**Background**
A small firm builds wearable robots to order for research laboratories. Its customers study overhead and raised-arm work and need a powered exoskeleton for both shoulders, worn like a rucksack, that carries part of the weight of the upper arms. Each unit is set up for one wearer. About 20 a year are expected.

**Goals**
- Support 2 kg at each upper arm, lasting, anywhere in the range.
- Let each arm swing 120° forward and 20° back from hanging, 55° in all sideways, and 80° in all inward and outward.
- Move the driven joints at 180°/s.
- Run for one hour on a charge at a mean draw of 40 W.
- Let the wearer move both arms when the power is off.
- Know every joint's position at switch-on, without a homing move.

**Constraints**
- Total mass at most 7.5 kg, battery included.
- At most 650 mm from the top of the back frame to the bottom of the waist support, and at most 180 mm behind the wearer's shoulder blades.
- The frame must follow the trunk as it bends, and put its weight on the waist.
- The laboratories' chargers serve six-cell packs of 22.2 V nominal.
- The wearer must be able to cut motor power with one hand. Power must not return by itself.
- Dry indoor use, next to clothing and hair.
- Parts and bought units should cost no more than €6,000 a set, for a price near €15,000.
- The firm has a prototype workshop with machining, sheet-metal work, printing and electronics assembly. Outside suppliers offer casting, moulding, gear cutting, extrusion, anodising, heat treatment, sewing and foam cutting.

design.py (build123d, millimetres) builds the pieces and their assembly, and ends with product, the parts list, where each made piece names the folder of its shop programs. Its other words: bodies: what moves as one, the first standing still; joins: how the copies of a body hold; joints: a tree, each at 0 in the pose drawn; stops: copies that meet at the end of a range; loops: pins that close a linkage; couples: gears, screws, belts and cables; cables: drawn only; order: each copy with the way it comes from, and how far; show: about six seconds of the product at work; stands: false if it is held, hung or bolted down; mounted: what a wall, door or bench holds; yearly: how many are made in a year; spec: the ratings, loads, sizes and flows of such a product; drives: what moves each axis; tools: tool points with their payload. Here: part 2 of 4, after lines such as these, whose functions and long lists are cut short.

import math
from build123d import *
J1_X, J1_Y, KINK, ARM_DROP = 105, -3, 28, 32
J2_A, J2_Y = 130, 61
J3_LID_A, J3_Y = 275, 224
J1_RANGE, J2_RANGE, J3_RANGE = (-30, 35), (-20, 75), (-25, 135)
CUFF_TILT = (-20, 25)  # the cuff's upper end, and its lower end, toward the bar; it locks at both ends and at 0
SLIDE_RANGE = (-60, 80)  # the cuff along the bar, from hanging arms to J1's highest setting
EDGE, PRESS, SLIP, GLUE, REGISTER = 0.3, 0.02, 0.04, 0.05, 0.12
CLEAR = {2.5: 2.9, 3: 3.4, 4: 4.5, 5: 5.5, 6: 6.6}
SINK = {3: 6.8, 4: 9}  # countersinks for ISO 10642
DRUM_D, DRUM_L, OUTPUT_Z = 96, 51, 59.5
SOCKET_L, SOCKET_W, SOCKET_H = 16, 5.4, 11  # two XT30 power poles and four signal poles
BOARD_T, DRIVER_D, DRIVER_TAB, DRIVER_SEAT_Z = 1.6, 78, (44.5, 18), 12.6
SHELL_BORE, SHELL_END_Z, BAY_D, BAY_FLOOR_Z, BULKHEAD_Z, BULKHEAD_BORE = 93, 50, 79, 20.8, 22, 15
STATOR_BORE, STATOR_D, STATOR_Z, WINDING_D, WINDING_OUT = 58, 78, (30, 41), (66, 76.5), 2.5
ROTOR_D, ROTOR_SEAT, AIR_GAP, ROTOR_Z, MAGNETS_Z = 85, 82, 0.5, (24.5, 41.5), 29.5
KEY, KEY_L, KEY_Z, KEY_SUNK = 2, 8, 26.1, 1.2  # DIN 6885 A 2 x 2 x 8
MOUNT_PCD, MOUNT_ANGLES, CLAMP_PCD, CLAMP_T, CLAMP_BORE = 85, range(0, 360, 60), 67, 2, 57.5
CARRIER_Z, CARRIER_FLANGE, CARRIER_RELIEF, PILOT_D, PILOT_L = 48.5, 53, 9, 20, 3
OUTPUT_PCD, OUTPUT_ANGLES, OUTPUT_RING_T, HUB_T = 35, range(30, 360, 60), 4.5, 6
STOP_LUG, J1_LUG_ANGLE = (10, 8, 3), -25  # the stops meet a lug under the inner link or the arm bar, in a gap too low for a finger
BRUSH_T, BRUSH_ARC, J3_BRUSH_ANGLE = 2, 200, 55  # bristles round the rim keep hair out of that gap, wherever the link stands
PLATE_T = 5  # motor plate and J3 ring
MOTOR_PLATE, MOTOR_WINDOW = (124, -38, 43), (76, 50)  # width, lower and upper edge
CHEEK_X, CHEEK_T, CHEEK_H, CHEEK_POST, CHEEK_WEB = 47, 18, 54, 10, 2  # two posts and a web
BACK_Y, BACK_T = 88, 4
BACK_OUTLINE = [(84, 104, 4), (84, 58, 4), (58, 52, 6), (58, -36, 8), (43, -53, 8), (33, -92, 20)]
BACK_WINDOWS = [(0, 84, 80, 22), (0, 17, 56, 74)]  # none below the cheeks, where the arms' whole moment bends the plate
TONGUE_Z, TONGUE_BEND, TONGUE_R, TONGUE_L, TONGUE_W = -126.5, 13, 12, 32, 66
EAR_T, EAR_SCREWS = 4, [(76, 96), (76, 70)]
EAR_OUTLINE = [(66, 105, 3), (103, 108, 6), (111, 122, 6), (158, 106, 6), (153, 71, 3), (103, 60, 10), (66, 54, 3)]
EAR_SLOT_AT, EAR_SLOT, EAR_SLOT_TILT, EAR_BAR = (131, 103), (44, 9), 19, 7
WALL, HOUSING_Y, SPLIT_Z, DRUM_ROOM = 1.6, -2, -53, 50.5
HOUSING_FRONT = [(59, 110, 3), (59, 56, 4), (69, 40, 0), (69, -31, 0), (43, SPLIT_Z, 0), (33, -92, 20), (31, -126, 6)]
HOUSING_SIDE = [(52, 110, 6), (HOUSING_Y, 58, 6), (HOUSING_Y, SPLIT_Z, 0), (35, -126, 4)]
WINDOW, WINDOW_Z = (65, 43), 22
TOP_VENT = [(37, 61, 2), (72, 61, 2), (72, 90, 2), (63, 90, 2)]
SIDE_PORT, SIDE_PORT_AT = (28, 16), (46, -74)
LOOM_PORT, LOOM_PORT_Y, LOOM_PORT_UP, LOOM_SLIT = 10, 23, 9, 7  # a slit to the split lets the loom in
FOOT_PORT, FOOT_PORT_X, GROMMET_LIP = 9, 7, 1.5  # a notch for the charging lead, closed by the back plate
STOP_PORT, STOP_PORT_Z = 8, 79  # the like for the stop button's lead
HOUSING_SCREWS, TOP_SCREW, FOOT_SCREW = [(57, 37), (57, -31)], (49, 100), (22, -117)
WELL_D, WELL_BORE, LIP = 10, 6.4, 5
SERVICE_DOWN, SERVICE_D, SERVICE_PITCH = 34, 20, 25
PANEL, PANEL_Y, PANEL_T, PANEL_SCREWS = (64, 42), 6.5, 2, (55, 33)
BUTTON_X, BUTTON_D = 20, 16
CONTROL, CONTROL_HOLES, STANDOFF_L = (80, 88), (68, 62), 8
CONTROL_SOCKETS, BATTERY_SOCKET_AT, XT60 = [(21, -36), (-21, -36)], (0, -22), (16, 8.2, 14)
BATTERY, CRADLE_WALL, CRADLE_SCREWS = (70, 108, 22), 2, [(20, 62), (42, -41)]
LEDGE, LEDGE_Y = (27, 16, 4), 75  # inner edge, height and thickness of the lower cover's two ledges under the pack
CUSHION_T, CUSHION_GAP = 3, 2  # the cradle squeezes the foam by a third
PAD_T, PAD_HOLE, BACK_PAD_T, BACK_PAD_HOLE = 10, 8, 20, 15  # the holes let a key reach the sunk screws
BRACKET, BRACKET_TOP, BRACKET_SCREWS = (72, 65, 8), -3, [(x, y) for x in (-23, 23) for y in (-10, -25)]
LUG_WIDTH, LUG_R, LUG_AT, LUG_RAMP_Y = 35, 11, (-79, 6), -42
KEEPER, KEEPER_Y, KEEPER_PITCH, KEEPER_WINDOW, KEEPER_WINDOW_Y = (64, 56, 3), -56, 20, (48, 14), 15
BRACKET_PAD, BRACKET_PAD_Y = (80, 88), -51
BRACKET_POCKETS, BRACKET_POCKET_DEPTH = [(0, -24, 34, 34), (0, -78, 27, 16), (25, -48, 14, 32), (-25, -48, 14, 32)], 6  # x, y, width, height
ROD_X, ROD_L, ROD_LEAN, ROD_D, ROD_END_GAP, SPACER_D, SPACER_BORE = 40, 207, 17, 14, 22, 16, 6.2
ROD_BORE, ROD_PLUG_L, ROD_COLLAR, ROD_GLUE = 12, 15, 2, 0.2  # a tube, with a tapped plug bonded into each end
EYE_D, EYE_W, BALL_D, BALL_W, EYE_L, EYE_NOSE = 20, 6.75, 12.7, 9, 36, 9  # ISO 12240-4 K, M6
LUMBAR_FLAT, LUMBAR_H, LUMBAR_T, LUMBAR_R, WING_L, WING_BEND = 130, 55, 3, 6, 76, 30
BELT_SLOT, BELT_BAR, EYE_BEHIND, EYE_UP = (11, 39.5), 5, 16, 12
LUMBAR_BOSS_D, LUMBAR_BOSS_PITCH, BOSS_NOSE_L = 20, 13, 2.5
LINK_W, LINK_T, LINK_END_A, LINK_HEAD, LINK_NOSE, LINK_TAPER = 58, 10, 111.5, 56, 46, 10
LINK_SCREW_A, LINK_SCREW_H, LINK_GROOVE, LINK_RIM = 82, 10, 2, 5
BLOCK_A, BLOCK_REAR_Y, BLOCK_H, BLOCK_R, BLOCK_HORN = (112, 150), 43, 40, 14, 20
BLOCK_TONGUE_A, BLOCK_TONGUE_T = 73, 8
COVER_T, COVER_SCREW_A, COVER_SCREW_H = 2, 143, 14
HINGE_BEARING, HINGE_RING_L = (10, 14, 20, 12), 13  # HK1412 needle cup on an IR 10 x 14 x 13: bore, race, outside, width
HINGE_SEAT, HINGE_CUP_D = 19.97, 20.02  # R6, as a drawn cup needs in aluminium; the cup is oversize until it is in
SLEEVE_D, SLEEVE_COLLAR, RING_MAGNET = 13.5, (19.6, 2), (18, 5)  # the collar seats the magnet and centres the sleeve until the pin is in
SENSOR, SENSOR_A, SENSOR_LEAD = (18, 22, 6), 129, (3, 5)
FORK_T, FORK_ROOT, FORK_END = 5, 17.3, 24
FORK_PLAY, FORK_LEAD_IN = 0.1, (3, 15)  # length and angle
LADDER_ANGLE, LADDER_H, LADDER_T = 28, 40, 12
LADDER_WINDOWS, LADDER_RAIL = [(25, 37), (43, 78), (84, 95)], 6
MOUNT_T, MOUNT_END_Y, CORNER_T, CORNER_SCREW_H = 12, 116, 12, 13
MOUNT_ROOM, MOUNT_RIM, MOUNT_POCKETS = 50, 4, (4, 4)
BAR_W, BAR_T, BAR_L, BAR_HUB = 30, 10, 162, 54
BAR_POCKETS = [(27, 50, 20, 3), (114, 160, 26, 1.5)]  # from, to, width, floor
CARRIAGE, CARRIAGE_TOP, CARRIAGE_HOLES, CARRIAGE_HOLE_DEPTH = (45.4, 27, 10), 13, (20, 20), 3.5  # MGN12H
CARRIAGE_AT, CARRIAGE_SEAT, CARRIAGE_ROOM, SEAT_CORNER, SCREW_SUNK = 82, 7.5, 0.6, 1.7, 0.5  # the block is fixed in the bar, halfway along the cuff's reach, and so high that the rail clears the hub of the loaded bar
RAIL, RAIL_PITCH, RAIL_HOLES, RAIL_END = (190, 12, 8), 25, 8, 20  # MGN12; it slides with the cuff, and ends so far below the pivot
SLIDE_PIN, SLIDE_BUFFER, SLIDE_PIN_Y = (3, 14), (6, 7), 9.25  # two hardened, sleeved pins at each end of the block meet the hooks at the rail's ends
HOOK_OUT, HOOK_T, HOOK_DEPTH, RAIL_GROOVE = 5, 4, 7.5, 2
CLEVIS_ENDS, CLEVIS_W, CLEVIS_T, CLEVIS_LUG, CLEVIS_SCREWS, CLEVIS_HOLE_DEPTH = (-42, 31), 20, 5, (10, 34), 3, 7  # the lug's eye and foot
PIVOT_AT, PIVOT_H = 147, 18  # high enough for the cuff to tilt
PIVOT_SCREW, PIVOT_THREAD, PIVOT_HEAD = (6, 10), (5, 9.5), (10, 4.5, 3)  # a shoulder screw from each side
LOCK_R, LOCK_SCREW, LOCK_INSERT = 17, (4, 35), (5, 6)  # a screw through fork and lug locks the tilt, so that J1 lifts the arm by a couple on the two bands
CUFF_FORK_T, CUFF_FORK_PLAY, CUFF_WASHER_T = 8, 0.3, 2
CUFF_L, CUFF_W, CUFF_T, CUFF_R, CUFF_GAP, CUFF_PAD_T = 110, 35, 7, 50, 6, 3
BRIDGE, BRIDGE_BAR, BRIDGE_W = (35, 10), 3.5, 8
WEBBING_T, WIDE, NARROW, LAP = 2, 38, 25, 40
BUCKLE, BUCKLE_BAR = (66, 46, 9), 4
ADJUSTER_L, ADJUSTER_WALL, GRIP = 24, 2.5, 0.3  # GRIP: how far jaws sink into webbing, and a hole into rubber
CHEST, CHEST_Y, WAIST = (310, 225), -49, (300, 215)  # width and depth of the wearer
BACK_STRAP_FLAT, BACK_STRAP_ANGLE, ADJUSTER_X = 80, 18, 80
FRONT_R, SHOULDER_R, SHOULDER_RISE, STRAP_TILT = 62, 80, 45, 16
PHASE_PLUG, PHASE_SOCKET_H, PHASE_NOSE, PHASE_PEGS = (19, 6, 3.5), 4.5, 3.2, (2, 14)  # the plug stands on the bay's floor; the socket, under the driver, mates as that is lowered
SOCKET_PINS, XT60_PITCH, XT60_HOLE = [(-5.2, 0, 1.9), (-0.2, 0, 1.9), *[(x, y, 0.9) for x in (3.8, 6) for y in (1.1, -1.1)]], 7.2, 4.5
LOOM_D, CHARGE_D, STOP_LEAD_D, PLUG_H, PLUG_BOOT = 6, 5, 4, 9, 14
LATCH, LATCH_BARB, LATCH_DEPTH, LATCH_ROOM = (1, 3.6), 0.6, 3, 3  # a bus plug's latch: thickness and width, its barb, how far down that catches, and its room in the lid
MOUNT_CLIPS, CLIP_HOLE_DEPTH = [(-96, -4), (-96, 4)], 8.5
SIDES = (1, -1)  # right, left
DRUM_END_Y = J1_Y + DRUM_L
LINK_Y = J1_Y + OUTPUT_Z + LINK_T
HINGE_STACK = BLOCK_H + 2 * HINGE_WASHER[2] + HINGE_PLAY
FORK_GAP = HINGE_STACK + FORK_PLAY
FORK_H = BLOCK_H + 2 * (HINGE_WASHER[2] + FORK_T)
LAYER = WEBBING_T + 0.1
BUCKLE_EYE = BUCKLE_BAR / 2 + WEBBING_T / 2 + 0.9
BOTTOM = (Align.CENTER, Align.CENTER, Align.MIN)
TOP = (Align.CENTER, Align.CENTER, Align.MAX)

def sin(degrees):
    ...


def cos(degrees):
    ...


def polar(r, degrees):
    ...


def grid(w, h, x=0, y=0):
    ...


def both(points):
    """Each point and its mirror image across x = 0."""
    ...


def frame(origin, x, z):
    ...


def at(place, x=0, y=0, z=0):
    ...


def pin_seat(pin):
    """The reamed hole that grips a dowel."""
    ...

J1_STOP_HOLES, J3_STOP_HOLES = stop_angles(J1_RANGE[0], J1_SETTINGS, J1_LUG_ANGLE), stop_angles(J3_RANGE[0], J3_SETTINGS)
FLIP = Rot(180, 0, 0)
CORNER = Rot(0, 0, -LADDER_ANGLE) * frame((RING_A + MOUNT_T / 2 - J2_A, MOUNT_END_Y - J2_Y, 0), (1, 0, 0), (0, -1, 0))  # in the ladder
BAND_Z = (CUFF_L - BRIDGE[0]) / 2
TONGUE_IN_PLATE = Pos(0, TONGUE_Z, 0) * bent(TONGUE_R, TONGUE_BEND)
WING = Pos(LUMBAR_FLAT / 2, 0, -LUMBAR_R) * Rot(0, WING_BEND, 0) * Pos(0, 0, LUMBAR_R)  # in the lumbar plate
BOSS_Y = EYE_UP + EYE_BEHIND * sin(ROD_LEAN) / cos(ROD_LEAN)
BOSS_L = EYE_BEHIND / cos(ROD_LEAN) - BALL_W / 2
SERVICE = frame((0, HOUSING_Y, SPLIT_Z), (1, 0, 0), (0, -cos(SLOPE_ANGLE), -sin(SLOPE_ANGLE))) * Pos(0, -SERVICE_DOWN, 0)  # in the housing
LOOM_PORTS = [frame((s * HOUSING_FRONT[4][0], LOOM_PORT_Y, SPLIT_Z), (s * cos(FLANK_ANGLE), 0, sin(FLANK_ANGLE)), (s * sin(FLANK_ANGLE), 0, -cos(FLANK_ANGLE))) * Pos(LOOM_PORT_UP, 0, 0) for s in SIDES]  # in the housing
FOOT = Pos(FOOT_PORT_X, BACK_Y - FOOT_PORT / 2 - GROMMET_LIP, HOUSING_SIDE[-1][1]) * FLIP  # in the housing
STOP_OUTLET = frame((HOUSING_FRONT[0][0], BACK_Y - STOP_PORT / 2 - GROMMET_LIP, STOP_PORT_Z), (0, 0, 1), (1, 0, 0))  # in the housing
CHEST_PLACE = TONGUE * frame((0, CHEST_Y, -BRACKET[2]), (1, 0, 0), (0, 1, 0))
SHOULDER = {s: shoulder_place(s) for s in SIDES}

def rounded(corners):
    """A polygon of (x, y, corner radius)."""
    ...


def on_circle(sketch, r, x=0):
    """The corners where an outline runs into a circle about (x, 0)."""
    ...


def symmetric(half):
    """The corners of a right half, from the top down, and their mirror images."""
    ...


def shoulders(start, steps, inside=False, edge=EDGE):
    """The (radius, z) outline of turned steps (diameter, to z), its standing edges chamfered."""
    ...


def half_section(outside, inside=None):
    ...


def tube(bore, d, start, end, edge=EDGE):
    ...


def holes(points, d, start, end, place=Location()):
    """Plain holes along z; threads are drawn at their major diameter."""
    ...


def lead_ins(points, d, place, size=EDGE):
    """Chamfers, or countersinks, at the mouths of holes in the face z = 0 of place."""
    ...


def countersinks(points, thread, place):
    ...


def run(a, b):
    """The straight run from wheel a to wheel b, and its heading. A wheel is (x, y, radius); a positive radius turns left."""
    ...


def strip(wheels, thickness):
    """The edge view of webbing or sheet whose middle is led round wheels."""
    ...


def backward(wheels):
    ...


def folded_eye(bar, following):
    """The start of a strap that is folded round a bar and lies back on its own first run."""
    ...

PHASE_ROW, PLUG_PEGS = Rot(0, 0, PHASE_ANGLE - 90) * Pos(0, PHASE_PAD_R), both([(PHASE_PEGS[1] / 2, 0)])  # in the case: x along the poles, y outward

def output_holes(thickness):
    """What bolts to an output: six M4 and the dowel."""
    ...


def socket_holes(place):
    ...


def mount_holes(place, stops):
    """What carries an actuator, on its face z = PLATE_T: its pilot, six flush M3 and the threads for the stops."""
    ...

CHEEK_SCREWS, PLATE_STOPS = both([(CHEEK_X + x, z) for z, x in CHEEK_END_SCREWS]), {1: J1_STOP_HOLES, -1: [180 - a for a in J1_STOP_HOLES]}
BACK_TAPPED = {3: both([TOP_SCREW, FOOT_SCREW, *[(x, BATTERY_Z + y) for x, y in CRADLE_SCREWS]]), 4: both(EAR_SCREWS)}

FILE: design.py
def back_outline(end):
    """The back plate, with its tongue running straight down to end."""
    with BuildSketch() as sketch:
        add(rounded(symmetric([*BACK_OUTLINE, (TONGUE_W / 2, end, 0)])))
        for x, y, w, h in BACK_WINDOWS:
            with Locations((x, y)):
                RectangleRounded(w, h, 8, mode=Mode.SUBTRACT)
    return sketch.sketch


def make_back_plate():
    with BuildPart() as part:
        extrude(back_outline(TONGUE_Z), BACK_T)
        revolve(part.faces().sort_by(Axis.Y)[0], Axis((0, TONGUE_Z, -TONGUE_R), (1, 0, 0)), TONGUE_BEND)
        with Locations(TONGUE_IN_PLATE):
            Box(TONGUE_W, TONGUE_L, BACK_T, align=(Align.CENTER, Align.MAX, Align.MIN))
        holes(BRACKET_SCREWS, CLEAR[4], 0, BACK_T, TONGUE_IN_PLATE)
        holes(CHEEK_SCREWS, CLEAR[4], 0, BACK_T)
        countersinks(CHEEK_SCREWS, 4, FLIP)
        for thread, points in BACK_TAPPED.items():
            holes(points, thread, 0, BACK_T)
    return part.part


def make_back_pad():
    with BuildPart() as part:
        extrude(rounded(symmetric([(x - 2, y, 6) for x, y, _ in [*BACK_OUTLINE, (TONGUE_W / 2, TONGUE_Z + 2, 0)]])), BACK_PAD_T)
        holes(grid(2 * CHEEK_X, CHEEK_H - CHEEK_POST), BACK_PAD_HOLE, 0, BACK_PAD_T)
    return part.part


def make_ear():
    with BuildPart() as part:
        with BuildSketch():
            add(rounded(EAR_OUTLINE))
            with Locations(EAR_SLOT_AT):
                RectangleRounded(*EAR_SLOT, 2.5, rotation=-EAR_SLOT_TILT, mode=Mode.SUBTRACT)
        extrude(amount=EAR_T)
        holes(EAR_SCREWS, CLEAR[4], 0, EAR_T)
    return part.part


def housing_body(inset=0):
    """The control housing as one solid, or with an inset the room in it, open toward the back plate."""
    past = BACK_Y + 20
    with BuildSketch() as front:
        add(rounded(symmetric(HOUSING_FRONT)))
        if inset:
            offset(amount=-inset, kind=Kind.INTERSECTION)
        with Locations((J1_X, 0), (-J1_X, 0)):
            Circle(DRUM_ROOM + inset, mode=Mode.SUBTRACT)
    with BuildSketch() as side:
        add(rounded([(past, HOUSING_SIDE[0][1], 0), *HOUSING_SIDE, (past, HOUSING_SIDE[-1][1], 0)]))
        if inset:
            offset(amount=-inset, kind=Kind.INTERSECTION)
    with BuildPart() as body:
        extrude(Plane.XZ.offset(-BACK_Y - inset) * front.sketch, past, dir=(0, -1, 0))
        extrude(Plane.YZ * side.sketch, J1_X, both=True, mode=Mode.INTERSECT)
    return body.part


def wells(points, end, floor):
    """Tubes that lead the housing's screws down to a plate at y = end."""
    with BuildPart() as tubes:
        with Locations(*[frame((x, end, z), (1, 0, 0), (0, -1, 0)) for x, z in points]):
            Cylinder(WELL_D / 2, end - HOUSING_Y, align=BOTTOM)
        add(housing_body(WALL / 2), mode=Mode.INTERSECT)
    add(tubes.part)
    place = frame((0, end, 0), (1, 0, 0), (0, -1, 0))
    holes(points, CLEAR[3], 0, floor, place)
    holes(points, WELL_BORE, floor, end - HOUSING_Y, place)


def notch(place, d):
    """For a grommet in the wall under place, open along -y toward the back plate."""
    with BuildSketch() as sketch, Locations((0, -d / 2)):
        SlotCenterToCenter(d, d, rotation=90)
    extrude(place * sketch.sketch, -WALL - 1, mode=Mode.SUBTRACT)


PANEL_HOLES = grid(*PANEL_SCREWS) + [(0, s * PANEL_SCREWS[1] / 2) for s in SIDES]


def make_housing_shell():
    seat, posts = frame((0, PANEL_Y + PANEL_T, WINDOW_Z), (1, 0, 0), (0, -1, 0)), 6
    depth = PANEL_Y + PANEL_T - HOUSING_Y
    with BuildPart() as part:
        add(housing_body())
        add(housing_body(WALL), mode=Mode.SUBTRACT)
        split(bisect_by=Plane.XY.offset(SPLIT_Z))
        with BuildSketch(Plane(seat).offset(-WALL)):  # the window's recess, with a post for each screw of the button panel
            RectangleRounded(WINDOW[0] + 2 * WALL, WINDOW[1] + 2 * WALL, WALL)
        extrude(amount=depth + WALL - 1)
        with BuildSketch(Plane(seat).offset(-WALL)):
            RectangleRounded(*WINDOW, 1)
        extrude(amount=depth + WALL, mode=Mode.SUBTRACT)
        with BuildSketch(Plane(seat)), Locations(*PANEL_HOLES):
            RectangleRounded(WINDOW[0] - PANEL_SCREWS[0] + WALL, WINDOW[1] - PANEL_SCREWS[1] + WALL, 3)
        extrude(amount=-posts)
        holes(PANEL_HOLES, 4, -posts, 0, seat)
        with Locations((0, DRUM_END_Y - 0.3, sum(MOTOR_PLATE[1:]) / 2)):  # the motor plate passes through both sides
            Box(2 * J1_X, BACK_Y, MOTOR_PLATE[2] - MOTOR_PLATE[1] + 2, align=(Align.CENTER, Align.MIN, Align.CENTER), mode=Mode.SUBTRACT)
        wells(both(HOUSING_SCREWS), DRUM_END_Y, 3)
        wells(both([TOP_SCREW]), BACK_Y, 4)
        extrude(Plane.YZ * rounded(TOP_VENT), J1_X, both=True, mode=Mode.SUBTRACT)
        notch(STOP_OUTLET, STOP_PORT)
        for port in LOOM_PORTS:
            holes([(0, 0)], LOOM_PORT, -WALL - 1, 1, port)
            with Locations(port * Pos(0, 0, 1)):
                Box(2 * LOOM_PORT_UP, LOOM_SLIT, WALL + 2, align=(Align.MAX, Align.CENTER, Align.MAX), mode=Mode.SUBTRACT)
    return part.part


def make_lower_cover():
    with BuildPart() as part:
        add(housing_body())
        add(housing_body(WALL), mode=Mode.SUBTRACT)
        split(bisect_by=Plane.XY.offset(SPLIT_Z), keep=Keep.BOTTOM)
        with BuildSketch(Plane.YZ):  # a lip tucks under the shell
            y = HOUSING_Y + WALL + 0.3
            add(rounded([(y, SPLIT_Z + LIP, 0), (y, SPLIT_Z, 0), (y - 1, SPLIT_Z, 0), (y + 2, SPLIT_Z - LIP, 0), (y + 4, SPLIT_Z - LIP, 0), (y + 2, SPLIT_Z, 0), (y + 2, SPLIT_Z + LIP, 0)]))
        extrude(amount=WINDOW[0] / 2, both=True)
        flank = lambda z: HOUSING_FRONT[4][0] - 1 + (z - SPLIT_Z) * (HOUSING_FRONT[4][0] - HOUSING_FRONT[5][0]) / (SPLIT_Z - HOUSING_FRONT[5][1])
        for s in SIDES:
            corners = [(LEDGE[0], SPLIT_Z), (flank(SPLIT_Z), SPLIT_Z), (flank(SPLIT_Z - LEDGE[1]), SPLIT_Z - LEDGE[1]), (LEDGE[0], SPLIT_Z - WALL)]
            extrude(Plane.XZ.offset(-LEDGE_Y) * rounded([(s * x, z, 0) for x, z in corners]), LEDGE[2] / 2, both=True)
        wells(both([FOOT_SCREW]), BACK_Y, 4)
        notch(FOOT, FOOT_PORT)
        holes([(0, 0)], SERVICE_D + 0.4, -WALL - 1, 1, SERVICE)
        holes(grid(SERVICE_PITCH, SERVICE_PITCH), CLEAR[2.5], -WALL - 1, 1, SERVICE)
        with BuildSketch(Plane.YZ), Locations(SIDE_PORT_AT):
            RectangleRounded(*SIDE_PORT, 5)
        extrude(amount=J1_X, both=True, mode=Mode.SUBTRACT)
    return part.part


def make_button_panel():
    with BuildPart() as part:
        with BuildSketch():
            RectangleRounded(*PANEL, 2)
        extrude(amount=PANEL_T)
        holes(both([(BUTTON_X, 0)]), BUTTON_D + 0.2, 0, PANEL_T)
        holes(PANEL_HOLES, CLEAR[3], 0, PANEL_T)
    return part.part


def make_control_board():
    with BuildPart() as part:
        with BuildSketch():
            RectangleRounded(*CONTROL, 4)
        extrude(amount=BOARD_T)
        holes(grid(*CONTROL_HOLES), 3.2, 0, BOARD_T)
        holes(both([(XT60_PITCH / 2, 0)]), XT60_HOLE, 0, BOARD_T, Pos(*BATTERY_SOCKET_AT))
        for place in CONTROL_SOCKETS:
            socket_holes(Pos(*place))
    return part.part


def make_battery_cradle():
    """Open at its lower end: the pack slides out there when the lower cover is off."""
    w, h, t = BATTERY[0] + 0.6, BATTERY[1] + 0.6, BATTERY[2] + CUSHION_GAP
    with BuildPart() as part:
        with BuildSketch():
            RectangleRounded(w + 2 * CRADLE_WALL, h + 2 * CRADLE_WALL, CRADLE_WALL + 2)
        extrude(amount=t + CRADLE_WALL)
        with BuildSketch():
            (top_x, top_y), (side_x, side_y) = CRADLE_SCREWS
            with Locations((0, top_y / 2)):
                RectangleRounded(2 * top_x + 10, top_y + 10, 4)
            with Locations((0, side_y)):
                RectangleRounded(2 * side_x + 10, 10, 4)
        extrude(amount=4)
        with BuildSketch():
            RectangleRounded(w, h, 2)
        extrude(amount=t, mode=Mode.SUBTRACT)
        with BuildSketch(Plane.XY.offset(t)):
            RectangleRounded(w - 16, h - 24, 6)
        extrude(amount=CRADLE_WALL, mode=Mode.SUBTRACT)
        with BuildSketch(Plane.YZ), Locations((0, t / 2)):
            RectangleRounded(h - 24, t - 12, 5)
        extrude(amount=w, both=True, mode=Mode.SUBTRACT)
        split(bisect_by=Plane.XZ.offset(h / 2 - 3), keep=Keep.BOTTOM)
        chamfer(part.edges().filter_by(Axis.X).group_by(Axis.Y)[0].sort_by_distance((0, -h / 2, t))[0], 1)
        holes(both(CRADLE_SCREWS), CLEAR[3], 0, 4)
    return part.part


def make_battery_cushion():
    with BuildPart() as part:
        with BuildSketch():
            RectangleRounded(*BATTERY[:2], 3)
        extrude(amount=CUSHION_T)
    return part.part


# ---- Back support
def lug_profile():
    """The bracket's lug from the side, as (y, z)."""
    y, z = LUG_AT
    foot, crest, _ = run((LUG_RAMP_Y, 0, 0), (y, z, LUG_R))
    back = -BRACKET[2]
    with BuildSketch() as sketch:
        with BuildLine():
            Polyline(crest, foot, (foot[0], back), (y - LUG_R, back), (y - LUG_R, z))
            RadiusArc((y - LUG_R, z), crest, LUG_R)
        make_face()
    return sketch.sketch


KEEPER_HOLE_DEPTH, LUG_HOLE_DEPTH = 9, 16
LUG_SIDES = [frame((s * LUG_WIDTH / 2, *LUG_AT), (0, 1, 0), (s, 0, 0)) for s in SIDES]


def bracket_outline():
    w, foot = BRACKET[0] / 2, BRACKET_TOP - BRACKET[1]
    return rounded(symmetric([(w, BRACKET_TOP, 3), (w, foot, 3), (LUG_WIDTH / 2, foot, 6.5), (LUG_WIDTH / 2, LUG_AT[0] - LUG_R, 0)]))


def bracket_pockets():
    with BuildSketch() as sketch:
        for x, y, w, h in BRACKET_POCKETS:
            with Locations((x, y)):
                RectangleRounded(w, h, 4.5)
    return sketch.sketch


def make_lower_bracket():
    t = BRACKET[2]
    with BuildPart() as part:
        extrude(bracket_outline(), -t)
        extrude(Plane.YZ * lug_profile(), LUG_WIDTH / 2, both=True)
        extrude(Pos(0, 0, -t) * bracket_pockets(), BRACKET_POCKET_DEPTH, mode=Mode.SUBTRACT)
        holes(BRACKET_SCREWS, 4, -t, 0)
        holes(both([(KEEPER_PITCH / 2, KEEPER_Y)]), 3, -t, KEEPER_HOLE_DEPTH - t)
        for side in LUG_SIDES:
            holes([(0, 0)], 6, -LUG_HOLE_DEPTH, 0, side)
    return part.part


def make_strap_keeper():
    screws = both([(KEEPER_PITCH / 2, 0)])
    with BuildPart() as part:
        with BuildSketch():
            RectangleRounded(*KEEPER[:2], 12)
            with Locations(*[(0, s * KEEPER_WINDOW_Y) for s in SIDES]):
                RectangleRounded(*KEEPER_WINDOW, 6, mode=Mode.SUBTRACT)
        extrude(amount=KEEPER[2])
        holes(screws, CLEAR[3], 0, KEEPER[2])
        countersinks(screws, 3, FLIP)
    return part.part


def make_bracket_pad():
    with BuildPart() as part:
        with BuildSketch(), Locations((0, BRACKET_PAD_Y - KEEPER_Y)):
            RectangleRounded(*BRACKET_PAD, 12)
        extrude(amount=PAD_T)
        holes(both([(KEEPER_PITCH / 2, 0)]), PAD_HOLE, 0, PAD_T)
    return part.part


SPACER_L = ROD_X - BALL_W / 2 - LUG_WIDTH / 2
SPACER_TURNING = ([(SPACER_D / 2 - 0.5, 0), (SPACER_D / 2, 0.5), (SPACER_D / 2, SPACER_L - 4), (EYE_NOSE / 2, SPACER_L - 2), (EYE_NOSE / 2, SPACER_L)], shoulders(0, [(SPACER_BORE, SPACER_L)], True, 0))
ROD_BODY_L = ROD_L - 2 * (ROD_END_GAP + ROD_COLLAR)
ROD_TURNING = (shoulders(0, [(ROD_D, ROD_BODY_L)], edge=0.2), shoulders(0, [(ROD_BORE, ROD_BODY_L)], True))
ROD_PLUG_TURNING = (shoulders(-ROD_PLUG_L, [(ROD_BORE - ROD_GLUE, 0), (ROD_D, ROD_COLLAR)], edge=0.5), shoulders(-ROD_PLUG_L, [(6, ROD_COLLAR)], True, 0))
BOSS_TURNING = ([(LUMBAR_BOSS_D / 2, -BOSS_L - 5), (LUMBAR_BOSS_D / 2, -BOSS_NOSE_L - 0.5), (LUMBAR_BOSS_D / 2 - 0.5, -BOSS_NOSE_L), (EYE_NOSE / 2, -BOSS_NOSE_L), (EYE_NOSE / 2, 0)], None)
BOSS_BASE = Pos(0, 0, -BOSS_L) * Rot(-ROD_LEAN, 0, 0)  # in the boss


def make_rod_spacer():
    with BuildPart() as part:
        revolve(half_section(*SPACER_TURNING), Axis.Z)
    return part.part


def make_rod():
    with BuildPart() as part:
        revolve(half_section(*ROD_TURNING), Axis.Z)
    return part.part


def make_rod_plug():
    with BuildPart() as part:
        revolve(half_section(*ROD_PLUG_TURNING), Axis.Z)
    return part.part


def make_lumbar_boss():
    with BuildPart() as part:
        revolve(half_section(*BOSS_TURNING), Axis.Z)
        split(bisect_by=Plane(BOSS_BASE))
        holes([(0, 0)], 6, -2 * BOSS_L, 0)
        holes(both([(LUMBAR_BOSS_PITCH / 2, 0)]), 3, 0, 2 * BOSS_L, BOSS_BASE)
    return part.part


LUMBAR_SCREWS = both([(ROD_X + s * LUMBAR_BOSS_PITCH / 2, BOSS_Y) for s in SIDES])


def wing_outline():
    with BuildSketch() as sketch:
        add(rounded([(0, -LUMBAR_H / 2, 0), (WING_L, -LUMBAR_H / 2, 4), (WING_L, LUMBAR_H / 2, 4), (0, LUMBAR_H / 2, 0)]))
        with Locations((WING_L - BELT_BAR - BELT_SLOT[0] / 2, 0)):
            RectangleRounded(*BELT_SLOT, 2, mode=Mode.SUBTRACT)
    return sketch.sketch


def make_lumbar_plate():
    with BuildPart() as part:
        Box(LUMBAR_FLAT / 2, LUMBAR_H, LUMBAR_T, align=(Align.MIN, Align.CENTER, Align.MIN))
        revolve(part.faces().sort_by(Axis.X)[-1], Axis((LUMBAR_FLAT / 2, 0, -LUMBAR_R), (0, 1, 0)), WING_BEND)
        extrude(WING * wing_outline(), LUMBAR_T)
        mirror(about=Plane.YZ)
        holes(LUMBAR_SCREWS, CLEAR[3], 0, LUMBAR_T)
        countersinks([(x, -y) for x, y in LUMBAR_SCREWS], 3, FLIP)
    return part.part


def make_lumbar_pad():
    with BuildPart() as part:
        with BuildSketch():
            RectangleRounded(LUMBAR_FLAT - 4, LUMBAR_H - 4, 6)
        extrude(amount=PAD_T)
    return part.part


# ---- Arm
KINKED = Rot(0, 0, -KINK) * Pos(0, ARM_DROP)  # in the right inner link, whose y points down: x = a, y = -h


def on_kink(a, h):
    return tuple(at(KINKED, a, -h)[:2])


def link_outline():
    half, head, nose, neck = LINK_W / 2, LINK_HEAD / 2, LINK_NOSE / 2, LINK_END_A - LINK_TAPER
    meets = lambda h, y: ((y - on_kink(0, h)[1]) * -cos(KINK) / sin(KINK) + on_kink(0, h)[0], y)
    with BuildSketch() as sketch:
        add(rounded([(0, -half, 0), (*meets(head, -half), 10), (*on_kink(neck, head), 4), (*on_kink(LINK_END_A, nose), 2), (*on_kink(LINK_END_A, -nose), 2),
                     (*on_kink(neck, -head), 4), (*meets(-head, half), 20), (0, half, 0)]))
        Circle(half)
    return sketch.sketch


def link_pockets():
    """The recess for the output screws and the groove for the hinge block. The rest is solid, against twist."""
    with BuildSketch() as recess:
        Circle(LINK_W / 2 - LINK_RIM - 1)
    with BuildSketch() as groove:
        with Locations(KINKED * Pos(BLOCK_TONGUE_A - 4, 0)):
            RectangleRounded(LINK_END_A - BLOCK_TONGUE_A + 10, BLOCK_H + 0.2, 3.5, align=(Align.MIN, Align.CENTER))
    return [(recess.sketch, HUB_T), (groove.sketch, LINK_T - LINK_GROOVE)]


def stop_lug(angle=0):
    with BuildSketch() as sketch, Locations(Rot(0, 0, angle) * Pos(MOUNT_PCD / 2, 0)):
        RectangleRounded(*STOP_LUG[:2], 1)
    return sketch.sketch


LINK_SCREWS = [on_kink(LINK_SCREW_A, s * LINK_SCREW_H) for s in SIDES]


def make_right_inner_link():
    with BuildPart() as part:
        extrude(link_outline(), LINK_T)
        extrude(stop_lug(-J1_LUG_ANGLE), -STOP_LUG[2])
        for pocket, floor in link_pockets():
            extrude(Pos(0, 0, floor) * pocket, LINK_T, mode=Mode.SUBTRACT)
        holes([(0, 0)], PILOT_D, 0, HUB_T)
        lead_ins([(0, 0)], PILOT_D, FLIP, 0.5)
        output_holes(HUB_T)
        holes(LINK_SCREWS, CLEAR[5], 0, LINK_T)
    return part.part


def make_left_inner_link():
    with BuildPart() as part:
        add(mirror(make_right_inner_link(), Plane.XZ, mode=Mode.PRIVATE))
    return part.part


BLOCK_REAR = frame((0, BLOCK_REAR_Y - J2_Y, 0), (1, 0, 0), (0, -1, 0))  # in the hinge block
BLOCK_TONGUE_Y = LINK_Y - LINK_GROOVE - J2_Y
COVER_SCREWS = [(COVER_SCREW_A - J2_A, s * COVER_SCREW_H) for s in SIDES]
COVER_HOLE_DEPTH = 6
BLOCK_TONGUE, TONGUE_SCREWS = frame((0, BLOCK_TONGUE_Y, 0), (1, 0, 0), (0, -1, 0)), [(LINK_SCREW_A - J2_A, s * LINK_SCREW_H) for s in SIDES]
SENSOR_OUTLET = BLOCK_REAR * frame((BLOCK_A[1] - J2_A, 0, SENSOR_LEAD[1] / 2 - SENSOR[2]), (0, 1, 0), (1, 0, 0))


def sensor_pocket():
    with BuildSketch() as sketch, Locations((SENSOR_A - J2_A, 0)):
        RectangleRounded(SENSOR[0] + 0.4, SENSOR[1] + 0.4, 3.2)
    return sketch.sketch

def block_outline():
    """The hinge block about the J2 axis. The ladder meets its two flats at the ends of the range."""
    inner, outer, rear, end = BLOCK_A[0] - J2_A, BLOCK_A[1] - J2_A, BLOCK_REAR_Y - J2_Y, BLOCK_TONGUE_A - J2_A
    low, high = BLOCK_TONGUE_Y, BLOCK_TONGUE_Y + BLOCK_TONGUE_T
    out, inward = (LADDER_ANGLE + a for a in J2_RANGE)
    flat = lambda angle, along, off: (along * cos(angle) - off * sin(angle), along * sin(angle) + off * cos(angle))
    horn = flat(inward, BLOCK_HORN, LADDER_T / 2)
    with BuildSketch() as sketch:
        add(rounded([(inner, rear, 1), (outer, rear, 1), (*flat(out, (outer - LADDER_T / 2 * sin(out)) / cos(out), -LADDER_T / 2), 0), (*flat(out, 5, -LADDER_T / 2), 0),
                     (*flat(inward, 5, LADDER_T / 2), 0), (*horn, 0), (inner + 2, horn[1], 2), (inner - 6, high, 6), (end, high, 2), (end, low, 1), (inner, low, 0)]))
        Circle(BLOCK_R)
        fillet(on_circle(sketch, BLOCK_R), 2.6)
        with Locations((inner, low - 4.2)):  # a relief for the end of the link
            Circle(4.2, mode=Mode.SUBTRACT)
    return sketch.sketch


def make_hinge_block():
    half = BLOCK_H / 2
    with BuildPart() as part:
        extrude(block_outline(), half, both=True)
        holes([(0, 0)], HINGE_SEAT, -half, half)
        for place in (Pos(0, 0, half), FLIP * Pos(0, 0, half)):
            lead_ins([(0, 0)], HINGE_SEAT, place, 0.5)
        extrude(BLOCK_REAR * sensor_pocket(), -SENSOR[2], mode=Mode.SUBTRACT)
        holes([(0, 0)], SENSOR_LEAD[1], SENSOR_A - BLOCK_A[1], 0, SENSOR_OUTLET)
        holes(COVER_SCREWS, 3, -COVER_HOLE_DEPTH, 0, BLOCK_REAR)
        holes(TONGUE_SCREWS, 5, -BLOCK_TONGUE_T, 0, BLOCK_TONGUE)
    return part.part


def make_hinge_cover():
    with BuildPart() as part:
        with BuildSketch(), Locations((sum(BLOCK_A) / 2 - J2_A, 0)):
            RectangleRounded(BLOCK_A[1] - BLOCK_A[0], BLOCK_H, 1.5)
        extrude(amount=COVER_T)
        holes(COVER_SCREWS, CLEAR[3], 0, COVER_T)
    return part.part


PIN_HEAD, PIN_THREAD = (16, 3), (-FORK_H - 12, -FORK_H - 1)
PIN_TURNING = (shoulders(PIN_THREAD[0], [(8, 1 - FORK_H), (HINGE_BEARING[0] - PRESS, 0), (PIN_HEAD[0], PIN_HEAD[1])], edge=0.5), None)
SLEEVE_L = HINGE_STACK - 2 * HINGE_RING_L
COLLAR_Z = (SLEEVE_L - RING_MAGNET[1]) / 2
SLEEVE_TURNING = (shoulders(0, [(SLEEVE_D - GLUE, COLLAR_Z - SLEEVE_COLLAR[1]), (SLEEVE_COLLAR[0], COLLAR_Z), (SLEEVE_D - GLUE, SLEEVE_L)]), shoulders(0, [(HINGE_BEARING[0] + 0.1, SLEEVE_L)], True, 0.5))
PIN_FLATS = 13


def make_hinge_pin():
    with BuildPart() as part:
        revolve(half_section(*PIN_TURNING), Axis.Z)
        with Locations(*[(0, s * (PIN_FLATS + PIN_HEAD[1]) / 2, 0) for s in SIDES]):
            Box(PIN_HEAD[0], PIN_HEAD[1], PIN_HEAD[1], align=BOTTOM, mode=Mode.SUBTRACT)
    return part.part


def make_hinge_sleeve():
    with BuildPart() as part:
        revolve(half_section(*SLEEVE_TURNING), Axis.Z)
    return part.part


def ladder_plan():
    """The ladder seen along J2: the eye of its fork, the bar, and the pad that takes the motor mount."""
    half = LADDER_T / 2
    pad = lambda x, z: tuple(at(CORNER, x, 0, z)[:2])
    meets = lambda z, y: (pad(0, z)[0] + (pad(0, z)[1] - y) * cos(LADDER_ANGLE) / sin(LADDER_ANGLE), y)
    with BuildSketch() as sketch:
        add(rounded([(0, -half, 0), (*meets(CORNER_T, -half), 9), (*pad(MOUNT_T / 2, CORNER_T), 2), (*pad(MOUNT_T / 2, 0), 0), (*meets(0, half), 0), (0, half, 0)]))
        Circle(BLOCK_R)
        fillet(on_circle(sketch, BLOCK_R), 8.5)
    return sketch.sketch


def ladder_openings():
    """The gap of the fork and the three windows, as (x, z)."""
    mouth = FORK_LEAD_IN[0] - BLOCK_R
    half = [(FORK_ROOT, FORK_GAP / 2, 3.2), (mouth, FORK_GAP / 2, 0), (mouth - 10 * cos(FORK_LEAD_IN[1]), FORK_GAP / 2 + 10 * sin(FORK_LEAD_IN[1]), 3.2)]
    with BuildSketch() as sketch:
        add(rounded(half + [(x, -z, r) for x, z, r in half[::-1]]))
        for start, end in LADDER_WINDOWS:
            with Locations(((start + end) / 2, 0)):
                RectangleRounded(end - start, LADDER_H - 2 * LADDER_RAIL, 3.2)
    return sketch.sketch


CORNER_SCREWS = [(0, s * CORNER_SCREW_H) for s in SIDES]
CORNER_PIN, CORNER_SEAT, CORNER_BORE, CORNER_HOLE_DEPTH = (4, 12), 7, 9.5, 11.5


def make_ladder():
    with BuildPart() as part:
        extrude(ladder_plan(), FORK_H / 2, both=True)
        with Locations(*[(FORK_END, 0, s * (LADDER_H + FORK_H) / 2) for s in SIDES]):
            Box(4 * FORK_H, FORK_H, FORK_H, align=(Align.MIN, Align.CENTER, Align.CENTER), mode=Mode.SUBTRACT)
        extrude(Plane.XZ * ladder_openings(), FORK_H, both=True, mode=Mode.SUBTRACT)
        holes([(0, 0)], HINGE_BEARING[0], -FORK_H / 2, FORK_H / 2)
        for place in (Pos(0, 0, FORK_H / 2), FLIP * Pos(0, 0, FORK_H / 2)):
            lead_ins([(0, 0)], HINGE_BEARING[0], place, 0.5)
        holes(CORNER_SCREWS, CLEAR[5], 0, CORNER_T, CORNER)
        holes(CORNER_SCREWS, CORNER_BORE, CORNER_SEAT, 2 * CORNER_T, CORNER)
        holes([(0, 0)], CORNER_PIN[0] + 0.1, 0, CORNER_T + 2, CORNER)
    return part.part


MOUNT_L = J3_Y - MOUNT_END_Y
MOUNT_END = frame((-MOUNT_L, 0, MOUNT_T / 2), (0, 0, 1), (-1, 0, 0))  # in the motor mount
MOUNT_TURN, MOUNT_STOPS = Rot(0, 0, 90), [-a for a in J3_STOP_HOLES] + [a + 180 for a in J3_STOP_HOLES]  # threads for the left arm and for the right


def mount_outline():
    with BuildSketch() as sketch:
        Circle(DRUM_D / 2)
        Rectangle(MOUNT_L, LADDER_H, align=(Align.MAX, Align.CENTER))
        fillet(on_circle(sketch, DRUM_D / 2), 20)
    return sketch.sketch


def mount_pocket():
    with BuildSketch() as sketch:
        with Locations((-MOUNT_ROOM - MOUNT_RIM, 0)):
            RectangleRounded(MOUNT_L - MOUNT_ROOM - MOUNT_RIM - CORNER_HOLE_DEPTH - 5, LADDER_H - 2 * MOUNT_RIM, 5.5, align=(Align.MAX, Align.CENTER))
    return sketch.sketch


def make_motor_mount():
    with BuildPart() as part:
        extrude(mount_outline(), MOUNT_T)
        holes([(0, 0)], 2 * MOUNT_ROOM, PLATE_T, MOUNT_T)
        extrude(Pos(0, 0, MOUNT_T) * mount_pocket(), -MOUNT_POCKETS[0], mode=Mode.SUBTRACT)
        extrude(mount_pocket(), MOUNT_POCKETS[1], mode=Mode.SUBTRACT)
        mount_holes(MOUNT_TURN, MOUNT_STOPS)
        holes(MOUNT_CLIPS, 3, MOUNT_T - CLIP_HOLE_DEPTH, MOUNT_T)
        holes(CORNER_SCREWS, 5, -CORNER_HOLE_DEPTH, 0, MOUNT_END)
        holes([(0, 0)], pin_seat(CORNER_PIN), -CORNER_PIN[1] / 2 - 0.5, 0, MOUNT_END)
    return part.part


CARRIAGE_SCREWS = grid(*CARRIAGE_HOLES, CARRIAGE_AT)
BUFFER_ENDS = PIVOT_AT + RAIL_END + HOOK_OUT + SLIDE_RANGE[0], PIVOT_AT + RAIL_END - RAIL[0] - HOOK_OUT + SLIDE_RANGE[1]  # where the two hooks land
SLIDE_PINS = [(x - way_out * SLIDE_BUFFER[0] / 2, s * SLIDE_PIN_Y) for x, way_out in zip(BUFFER_ENDS, SIDES) for s in SIDES]
SLIDE_PIN_Z, SLIDE_PIN_SEAT = BAR_T + SLIDE_BUFFER[1] - SLIDE_PIN[1], SLIDE_PIN[0] - PRESS


def bar_outline():
    with BuildSketch() as sketch:
        Circle(BAR_HUB / 2)
        add(rounded([(0, -BAR_W / 2, 0), (BAR_L, -BAR_W / 2, 4), (BAR_L, BAR_W / 2, 4), (0, BAR_W / 2, 0)]))
        fillet(on_circle(sketch, BAR_HUB / 2), 10)
    return sketch.sketch


def bar_pockets():
    with BuildSketch() as recess:
        Circle(BAR_HUB / 2 - 4)
    with BuildSketch() as seat:  # of the block, its corners relieved
        length, width = (size + CARRIAGE_ROOM for size in CARRIAGE[:2])
        with Locations((CARRIAGE_AT, 0)):
            Rectangle(length, width)
        with Locations(*grid(length, width - 2 * SEAT_CORNER, CARRIAGE_AT)):
            Circle(SEAT_CORNER)
    pockets = [(recess.sketch, HUB_T), (seat.sketch, CARRIAGE_SEAT)]
    for start, end, width, floor in BAR_POCKETS:
        with BuildSketch() as pocket, Locations(((start + end) / 2, 0)):
            RectangleRounded(end - start, width, 3.5)
        pockets.append((pocket.sketch, floor))
    return pockets


def make_arm_bar():
    with BuildPart() as part:
        extrude(bar_outline(), BAR_T)
        extrude(stop_lug(), -STOP_LUG[2])
        for pocket, floor in bar_pockets():
            extrude(Pos(0, 0, floor) * pocket, BAR_T, mode=Mode.SUBTRACT)
        holes([(0, 0)], PILOT_D, 0, HUB_T)
        lead_ins([(0, 0)], PILOT_D, FLIP, 0.5)
        output_holes(HUB_T)
        holes(CARRIAGE_SCREWS, CLEAR[3], 0, CARRIAGE_SEAT)
        lead_ins(CARRIAGE_SCREWS, CLEAR[3], FLIP, (SINK[3] - CLEAR[3]) / 2 + SCREW_SUNK)
        holes(SLIDE_PINS, SLIDE_PIN_SEAT, SLIDE_PIN_Z - 0.5, BAR_T)
        lead_ins(SLIDE_PINS, SLIDE_PIN_SEAT, Pos(0, 0, BAR_T))
    return part.part


PIVOT = frame((0, 0, CLEVIS_T + PIVOT_H), (1, 0, 0), (0, -1, 0))  # in the cuff carrier
LOCK_HOLES, LOCK_BORE = [polar(LOCK_R, -90 - tilt) for tilt in (CUFF_TILT[0], 0, CUFF_TILT[1])], LOCK_SCREW[0] + 0.1
RAIL_PLACES = [(RAIL_PITCH * (k - (RAIL_HOLES - 1) / 2), 0) for k in range(RAIL_HOLES)]  # from the rail's middle
CARRIER_SCREWS = [(x + RAIL_END - RAIL[0] / 2, 0) for x, _ in RAIL_PLACES[-CLEVIS_SCREWS:]]
HOOK_SCREW, HOOK_START = CARRIER_SCREWS[-1], CARRIER_SCREWS[-1][0] - 5
RAIL_TAIL = Pos(2 * RAIL_END - RAIL[0], 0) * Rot(0, 0, 180)  # the rail's upper end, where the rail hook stands as the carrier does at the lower one


def hook_corners(end):
    """From the rail's base down round the hook that ends at x = end, as (x, z, corner radius)."""
    face = RAIL_END + HOOK_OUT
    return [(face, -RAIL_GROOVE, 2.2), (face, -HOOK_DEPTH, 0), (end, -HOOK_DEPTH, 1)]


def clevis_outline():
    """The carrier from the side. The cuff's bridges meet its two sloping ends at the ends of the tilt."""
    (start, end), (eye, foot), pivot, under = CLEVIS_ENDS, CLEVIS_LUG, CLEVIS_T + PIVOT_H, BRIDGE[1] - CUFF_GAP
    slope = lambda x, tilt: (x, pivot - (under + x * sin(tilt)) / cos(tilt), 0)
    crest = lambda tilt: (((pivot - CLEVIS_T) * cos(tilt) - under) / sin(tilt), CLEVIS_T, 0)
    _, (x, z), _ = run((foot / 2, CLEVIS_T, 0), (0, pivot, eye / 2))
    apex = z + x * (z - CLEVIS_T) / (foot / 2 - x)
    return rounded([(start, -RAIL_GROOVE, 0), *hook_corners(end), slope(end, CUFF_TILT[1]), crest(CUFF_TILT[1]), (foot / 2, CLEVIS_T, 4.5), (0, apex, eye / 2), (-foot / 2, CLEVIS_T, 4.5),
                    crest(CUFF_TILT[0]), slope(start, CUFF_TILT[0])])


def hook_outline():
    end = RAIL_END + HOOK_OUT + HOOK_T
    return rounded([(HOOK_START, -RAIL_GROOVE, 0), *hook_corners(end), (end, CLEVIS_T, 3), (HOOK_START, CLEVIS_T, 2)])


def rail_groove(start):
    """It sits over the rail's base, from x = start to the rail's end."""
    with BuildSketch() as sketch, Locations((RAIL_END + 2.3, 0)):
        RectangleRounded(RAIL_END - start + 7, RAIL[1] + 0.1, 2.2, align=(Align.MAX, Align.CENTER))
    return sketch.sketch


def make_cuff_carrier():
    with BuildPart() as part:
        extrude(Plane.XZ * clevis_outline(), CLEVIS_W / 2, both=True)
        extrude(rail_groove(CLEVIS_ENDS[0]), -RAIL_GROOVE - 1, mode=Mode.SUBTRACT)
        holes([(0, 0)], PIVOT_THREAD[0], -CLEVIS_W, CLEVIS_W, PIVOT)
        holes(LOCK_HOLES, LOCK_BORE, -CLEVIS_W, CLEVIS_W, PIVOT)
        holes(CARRIER_SCREWS, 3, 0, CLEVIS_HOLE_DEPTH)
    return part.part


def make_rail_hook():
    with BuildPart() as part:
        extrude(Plane.XZ * hook_outline(), CLEVIS_W / 2, both=True)
        extrude(rail_groove(HOOK_START), -RAIL_GROOVE - 1, mode=Mode.SUBTRACT)
        holes([HOOK_SCREW], 3, 0, CLEVIS_T)
    return part.part


def cuff_wheels(r, width):
    """A strip of that width that lies round the arm at the middle radius r."""
    half = math.degrees(math.asin(width / 2 / r))
    tip = lambda s: (r * cos(half) - sin(half), s * (r * sin(half) + cos(half)), 0)
    return [tip(-1), (0, 0, r), tip(1)]


CUFF_FORK_GAP = CLEVIS_W + 2 * CUFF_FORK_PLAY
CUFF_FORK_W, CUFF_BORE = CUFF_FORK_GAP + 2 * CUFF_FORK_T, PIVOT_SCREW[0] + 0.1


FORK_SIDE, FORK_REACH = Plane.XZ.location * Pos(0, 0, CUFF_FORK_W / 2), LOCK_R + 6.5  # in the cuff: the cheek's face that takes the lock screw's head


def fork_outline():
    """A cheek of the cuff's fork, as (x, z): it reaches past the pivot to the lock screw."""
    return rounded([(-CUFF_GAP - 4, -17, 0), (FORK_REACH, -5.5, 5), (FORK_REACH, 5.5, 5), (-CUFF_GAP - 4, 17, 0)])


def make_cuff():
    with BuildPart() as part:
        with BuildSketch(Plane.XZ), Locations(*[(-CUFF_GAP - 2, s * BAND_Z) for s in SIDES]):  # strap bridges
            for inset, mode in ((0, Mode.ADD), (BRIDGE_BAR, Mode.SUBTRACT)):
                out, half = BRIDGE[1] + 2 - inset, BRIDGE[0] / 2 - inset
                add(rounded([(0, -half, 0), (out, -half, 5.5 - inset), (out, half, 5.5 - inset), (0, half, 0)]), mode=mode)
        extrude(amount=BRIDGE_W / 2, both=True)
        extrude(Pos(-CUFF_GAP - CUFF_R, 0) * strip(cuff_wheels(CUFF_R - CUFF_T / 2, CUFF_W), CUFF_T), CUFF_L / 2, both=True)
        for s in SIDES:
            extrude(Plane.XZ.offset(s * CUFF_FORK_GAP / 2) * fork_outline(), CUFF_FORK_T, dir=(0, -s, 0))
        lead_in = [(FORK_REACH - 2, CUFF_FORK_GAP / 2, 0), (FORK_REACH, CUFF_FORK_GAP / 2 + 1, 0)]
        extrude(rounded(lead_in + [(x, -y, r) for x, y, r in lead_in[::-1]]), CUFF_L / 2, both=True, mode=Mode.SUBTRACT)
        holes([(0, 0)], CUFF_BORE, -CUFF_FORK_W, 0, FORK_SIDE)
        holes([(LOCK_R, 0)], LOCK_BORE, -CUFF_FORK_W, 0, FORK_SIDE)
        holes([(LOCK_R, 0)], LOCK_INSERT[0], -CUFF_FORK_W, LOCK_INSERT[1] - CUFF_FORK_W, FORK_SIDE)
    return part.part


# ---- Harness
def webbing(wheels, width, thickness=WEBBING_T):
    extrude(strip(wheels, thickness), width / 2, both=True)


def to_buckle(width, depth):
    """From the wearer's right side round the front to the buckle's bar, and back on itself."""
    corner = (width / 2 - FRONT_R, depth - FRONT_R, FRONT_R)
    bar = (BUCKLE[0] / 2 - BUCKLE_BAR / 2, depth - BUCKLE_EYE, BUCKLE_EYE)
    return [corner, *backward(folded_eye(*backward([corner, bar])))]


BACK_BEND, ADJUSTER_OUT = (BACK_STRAP_FLAT / 2, WEBBING_T / 2 + FRONT_R, FRONT_R), WEBBING_T + ADJUSTER_WALL


def on_back_run(x, outside=0):
    """The place at x on the back strap's slanted run, or so far outside it."""
    (cx, cy, r), angle = BACK_BEND, BACK_STRAP_ANGLE
    return x, cy + ((x - cx) * sin(angle) - r - outside) / cos(angle)


def back_strap_wheels():
    right = [BACK_BEND, (*on_back_run(ADJUSTER_X + ADJUSTER_L / 4), 0)]
    return [(-x, y, r) for x, y, r in right[::-1]] + right


def chest_wheels():
    """One half: from its tail through the adjuster at the back strap's end, and round the wearer's side."""
    flank = on_back_run(CHEST[0] / 2 - FRONT_R, ADJUSTER_OUT - FRONT_R)
    return [(*on_back_run(ADJUSTER_X - LAP, ADJUSTER_OUT), 0), (*flank, FRONT_R), *to_buckle(*CHEST)]


def belt_wheels():
    x, _, z = at(WING, WING_L - BELT_BAR / 2, 0, LUMBAR_T / 2)
    front = to_buckle(*WAIST)
    return folded_eye((x, -z, math.hypot(BELT_BAR, LUMBAR_T) / 2 + WEBBING_T / 2), front[0]) + front


def shoulder_wheels():
    x, y, _ = (SHOULDER[1].inverse() * CHEST_PLACE * Pos(CHEST[0] / 6, CHEST[1] + WEBBING_T, -WIDE / 3)).position
    crown = (SHOULDER_RISE - SHOULDER_R, y - SHOULDER_R, SHOULDER_R)
    return [*folded_eye((0, 0, math.hypot(EAR_BAR, EAR_T) / 2 + WEBBING_T), crown), crown, (x, y, 0)]


# An arm band is hook-and-loop tape. It laps 110 mm as drawn, and 60 mm on an arm of 110 mm.
BAND_R, BAND_CORNER, BAND_FLAT = CUFF_R + WEBBING_T / 2, 34, 13
BAND_TOP, BAND_FOOT = (-BAND_FLAT - LAYER, BAND_R - BAND_CORNER), (-BAND_FLAT, BAND_CORNER - BAND_R)
BAND_WHEELS = [(BAND_TOP[0] + 1, BAND_R - LAYER, 0), (*BAND_TOP, BAND_CORNER - LAYER), (*BAND_FOOT, BAND_CORNER), (0, 0, BAND_R), (*BAND_TOP, BAND_CORNER), (*BAND_FOOT, BAND_CORNER + LAYER),
               (*[c + v for c, v in zip(BAND_FOOT, polar(BAND_CORNER + LAYER + 0.1, 225))], 0)]
CUFF_PAD_WHEELS, CUFF_PAD_L = cuff_wheels(CUFF_R - CUFF_T - CUFF_PAD_T / 2, CUFF_W - 6), CUFF_L - 4


def make_back_strap():
    with BuildPart() as part:
        webbing(back_strap_wheels(), WIDE)
        holes(both([(KEEPER_PITCH / 2, KEEPER_Y - CHEST_Y)]), CLEAR[3], -WEBBING_T, 0, Plane.XZ.location)
    return part.part


def make_chest_strap():
    with BuildPart() as part:
        webbing(chest_wheels(), WIDE)
    return part.part


def make_belt():
    with BuildPart() as part:
        webbing(belt_wheels(), WIDE)
    return part.part


def make_shoulder_strap():
    with BuildPart() as part:
        webbing(shoulder_wheels(), WIDE)
    return part.part


def make_arm_band():
    with BuildPart() as part:
        webbing(BAND_WHEELS, NARROW)
    return part.part


def make_cuff_pad():
    with BuildPart() as part:
        webbing(CUFF_PAD_WHEELS, CUFF_PAD_L, CUFF_PAD_T)
    return part.part


# ---- Bought parts, to their catalogue sizes
CAP_HEADS = {3: (5.5, 3, 2.5), 4: (7, 4, 3), 5: (8.5, 5, 4), 6: (10, 6, 5)}  # ISO 4762: head, height, key
BUTTON_HEADS = {2.5: (4.7, 1.4, 1.5), 3: (5.7, 1.65, 2), 4: (7.6, 2.2, 2.5), 5: (9.5, 2.75, 3)}  # ISO 7380
SUNK_HEADS = {3: (6.72, 1.86, 2), 4: (8.96, 2.48, 2.5)}  # ISO 10642


def screw(d, length, head, key, socket_depth):
    with BuildPart() as part:
        revolve(half_section([(0.38 * d, -length), (d / 2, 0.12 * d - length), *head]), Axis.Z)
        with BuildSketch(Plane.XY.offset(head[-1][1])):
            RegularPolygon(key / 2, 6, major_radius=False)
        extrude(amount=-socket_depth, mode=Mode.SUBTRACT)
    return part.part


def cap_screw(d, length):
    head, high, key = CAP_HEADS[d]
    return screw(d, length, [(d / 2, 0), (head / 2, 0), (head / 2, 0.9 * high), (0.45 * head, high)], key, 0.55 * high)


def button_screw(d, length):
    head, high, key = BUTTON_HEADS[d]
    return screw(d, length, [(d / 2, 0), (head / 2, 0), (head / 2, 0.15 * high), (0.45 * head, 0.4 * high), (0.65 * key, high)], key, 0.6 * high)


def sunk_screw(d, length):
    head, high, key = SUNK_HEADS[d]
    return screw(d, length, [(d / 2, -high), (head / 2, 0)], key, 0.7 * high)


def set_screw(d, length):
    return screw(d, length, [(d / 2, 0)], d / 2, d / 2)


def make_shoulder_screw():
    """Its shoulder stands on z = 0."""
    (d, length), (thread_d, thread_l), (head, high, key) = PIVOT_SCREW, PIVOT_THREAD, PIVOT_HEAD
    return screw(thread_d, thread_l, [(thread_d / 2, 0), (d / 2, 0), (d / 2, length), (head / 2, length), (head / 2, length + 0.9 * high), (0.45 * head, length + high)], key, 0.55 * high)


def hexagon(d, flats, high):
    with BuildPart() as part:
        with BuildSketch():
            RegularPolygon(flats / 2, 6, major_radius=False)
        extrude(amount=high)
        revolve(half_section([(flats / 2, 0), (flats * 0.6, flats * 0.06), (flats * 0.6, high - flats * 0.06), (flats / 2, high)]), Axis.Z, mode=Mode.INTERSECT)
        holes([(0, 0)], d, 0, high)
    return part.part


def make_lock_nut():
    """ISO 7040 M8"""
    with BuildPart() as part:
        add(hexagon(8, 13, 6.8))
        revolve(half_section([(6.1, 6.8), (6.1, 8.3), (5.2, 9.2)], [(4, 6.8), (4, 9.2)]), Axis.Z)
    return part.part


def dowel(d, length):
    with BuildPart() as part:
        revolve(half_section(shoulders(0, [(d, length)], edge=d / 10)), Axis.Z)
    return part.part


def ring(bore, d, start, end, edge=0):
    with BuildPart() as part:
        revolve(tube(bore, d, start, end, edge), Axis.Z)
    return part.part


def inner_ring(bearing):
    return ring(bearing[0], bearing[1], 0, bearing[3], EDGE)


def outer_ring(bearing):
    _, inner, d, width = bearing
    race = (inner + d) / 2
    with BuildPart() as part:
        revolve(tube(race, d, 0, width), Axis.Z)
        revolve(tube(inner + 0.1, race + 1, EDGE, width - EDGE, 0), Axis.Z)
    return part.part


def block(length, width, height, r):
    with BuildPart() as part:
        with BuildSketch():
            RectangleRounded(length, width, r)
        extrude(amount=height)
    return part.part


def make_stator():
    with BuildPart() as part:
        revolve(tube(STATOR_BORE, STATOR_D, *STATOR_Z), Axis.Z)
        revolve(tube(*WINDING_D, STATOR_Z[0] - WINDING_OUT, STATOR_Z[1] + WINDING_OUT, 1), Axis.Z)
    return part.part


def make_magnet_ring():
    with BuildPart() as part:
        revolve(half_section(shoulders(ROTOR_Z[0], [(ROTOR_D, ROTOR_Z[1])]), shoulders(ROTOR_Z[0], [(ROTOR_SEAT, MAGNETS_Z), (STATOR_D + 2 * AIR_GAP, ROTOR_Z[1])], True)), Axis.Z)
    return part.part


def make_brush_strip():
    """It stands on the rim of what carries an actuator, and its bristles end just under the link."""
    with BuildPart() as part:
        revolve(Rot(0, 0, -BRUSH_ARC / 2) * tube(DRUM_D, DRUM_D + 2 * BRUSH_T, DRUM_L, OUTPUT_Z - 0.1, 0), Axis.Z, BRUSH_ARC)
    return part.part


def make_key():
    with BuildPart() as part:
        with BuildSketch():
            SlotOverall(KEY_L, KEY + PRESS)  # tight in its seat
        extrude(amount=KEY)
    return part.part


def socket(length, width, height):
    with BuildPart() as part:
        Box(length, width, height, align=BOTTOM)
        with Locations((0, 0, height)):
            Box(length - 1.6, width - 1.6, height / 2, align=TOP, mode=Mode.SUBTRACT)
    return part.part


def plug(length, width, height, angled):
    """Its nose points down into the socket; an angled plug leads its cable off along +x."""
    with BuildPart() as part:
        Box(length - 1.6 + PRESS, width - 1.6 + PRESS, height / 2, align=TOP)
        with BuildSketch():
            RectangleRounded(length + 1, PLUG_H if angled else width, 2)
        extrude(amount=PLUG_H)
        if angled:
            with Locations(frame((length / 2 - 1, 0, PLUG_H / 2), (0, 1, 0), (1, 0, 0))):
                Cylinder(PLUG_H / 2 - 0.5, PLUG_BOOT - length / 2 + 1, align=BOTTOM)
    return part.part


def make_bus_socket():
    """With a nib at each end for the plug's latch."""
    x, z = SOCKET_L / 2, SOCKET_H - LATCH_DEPTH
    with BuildPart() as part:
        add(socket(SOCKET_L, SOCKET_W, SOCKET_H))
        for s in SIDES:
            extrude(Plane.XZ * rounded([(s * x, z, 0), (s * (x + LATCH_BARB), z, 0), (s * x, z + 3 * LATCH_BARB, 0)]), LATCH[1] / 2, both=True)
    return part.part


def make_bus_plug():
    """Its latch rocks on a web: a thumb on the upper end lifts the barb off the socket's nib."""
    inner = -SOCKET_L / 2 - 2 * LATCH_BARB
    outer, catch, web = inner - LATCH[0], -LATCH_DEPTH - 0.1, PLUG_H / 2
    with BuildPart() as part:
        add(plug(SOCKET_L, SOCKET_W, SOCKET_H, True))
        extrude(Plane.XZ * rounded([(x, z, 0) for x, z in [
            (-SOCKET_L / 2, web - 1), (inner, web - 1), (inner, catch), (-SOCKET_L / 2 - 0.1, catch), (inner, catch - 1.8), (outer, catch - 1.8), (outer, web), (outer - 1, PLUG_H), (inner - 1, PLUG_H), (inner, web),
            (-SOCKET_L / 2, web)]]), LATCH[1] / 2, both=True)
    return part.part


def make_phase_plug():
    """It stands on z = 0, on two pegs; the motor's wires leave its side."""
    length, width, height = PHASE_PLUG
    with BuildPart() as part:
        Box(*PHASE_PLUG, align=BOTTOM)
        Box(length - 1.6 + PRESS, width - 1.6 + PRESS, height + PHASE_NOSE, align=BOTTOM)
        chamfer(part.edges().group_by(Axis.Z)[-1], 0.8)
        with Locations(*PLUG_PEGS):
            Cylinder(PHASE_PEGS[0] / 2, BULKHEAD_Z - BAY_FLOOR_Z, align=TOP)
    return part.part
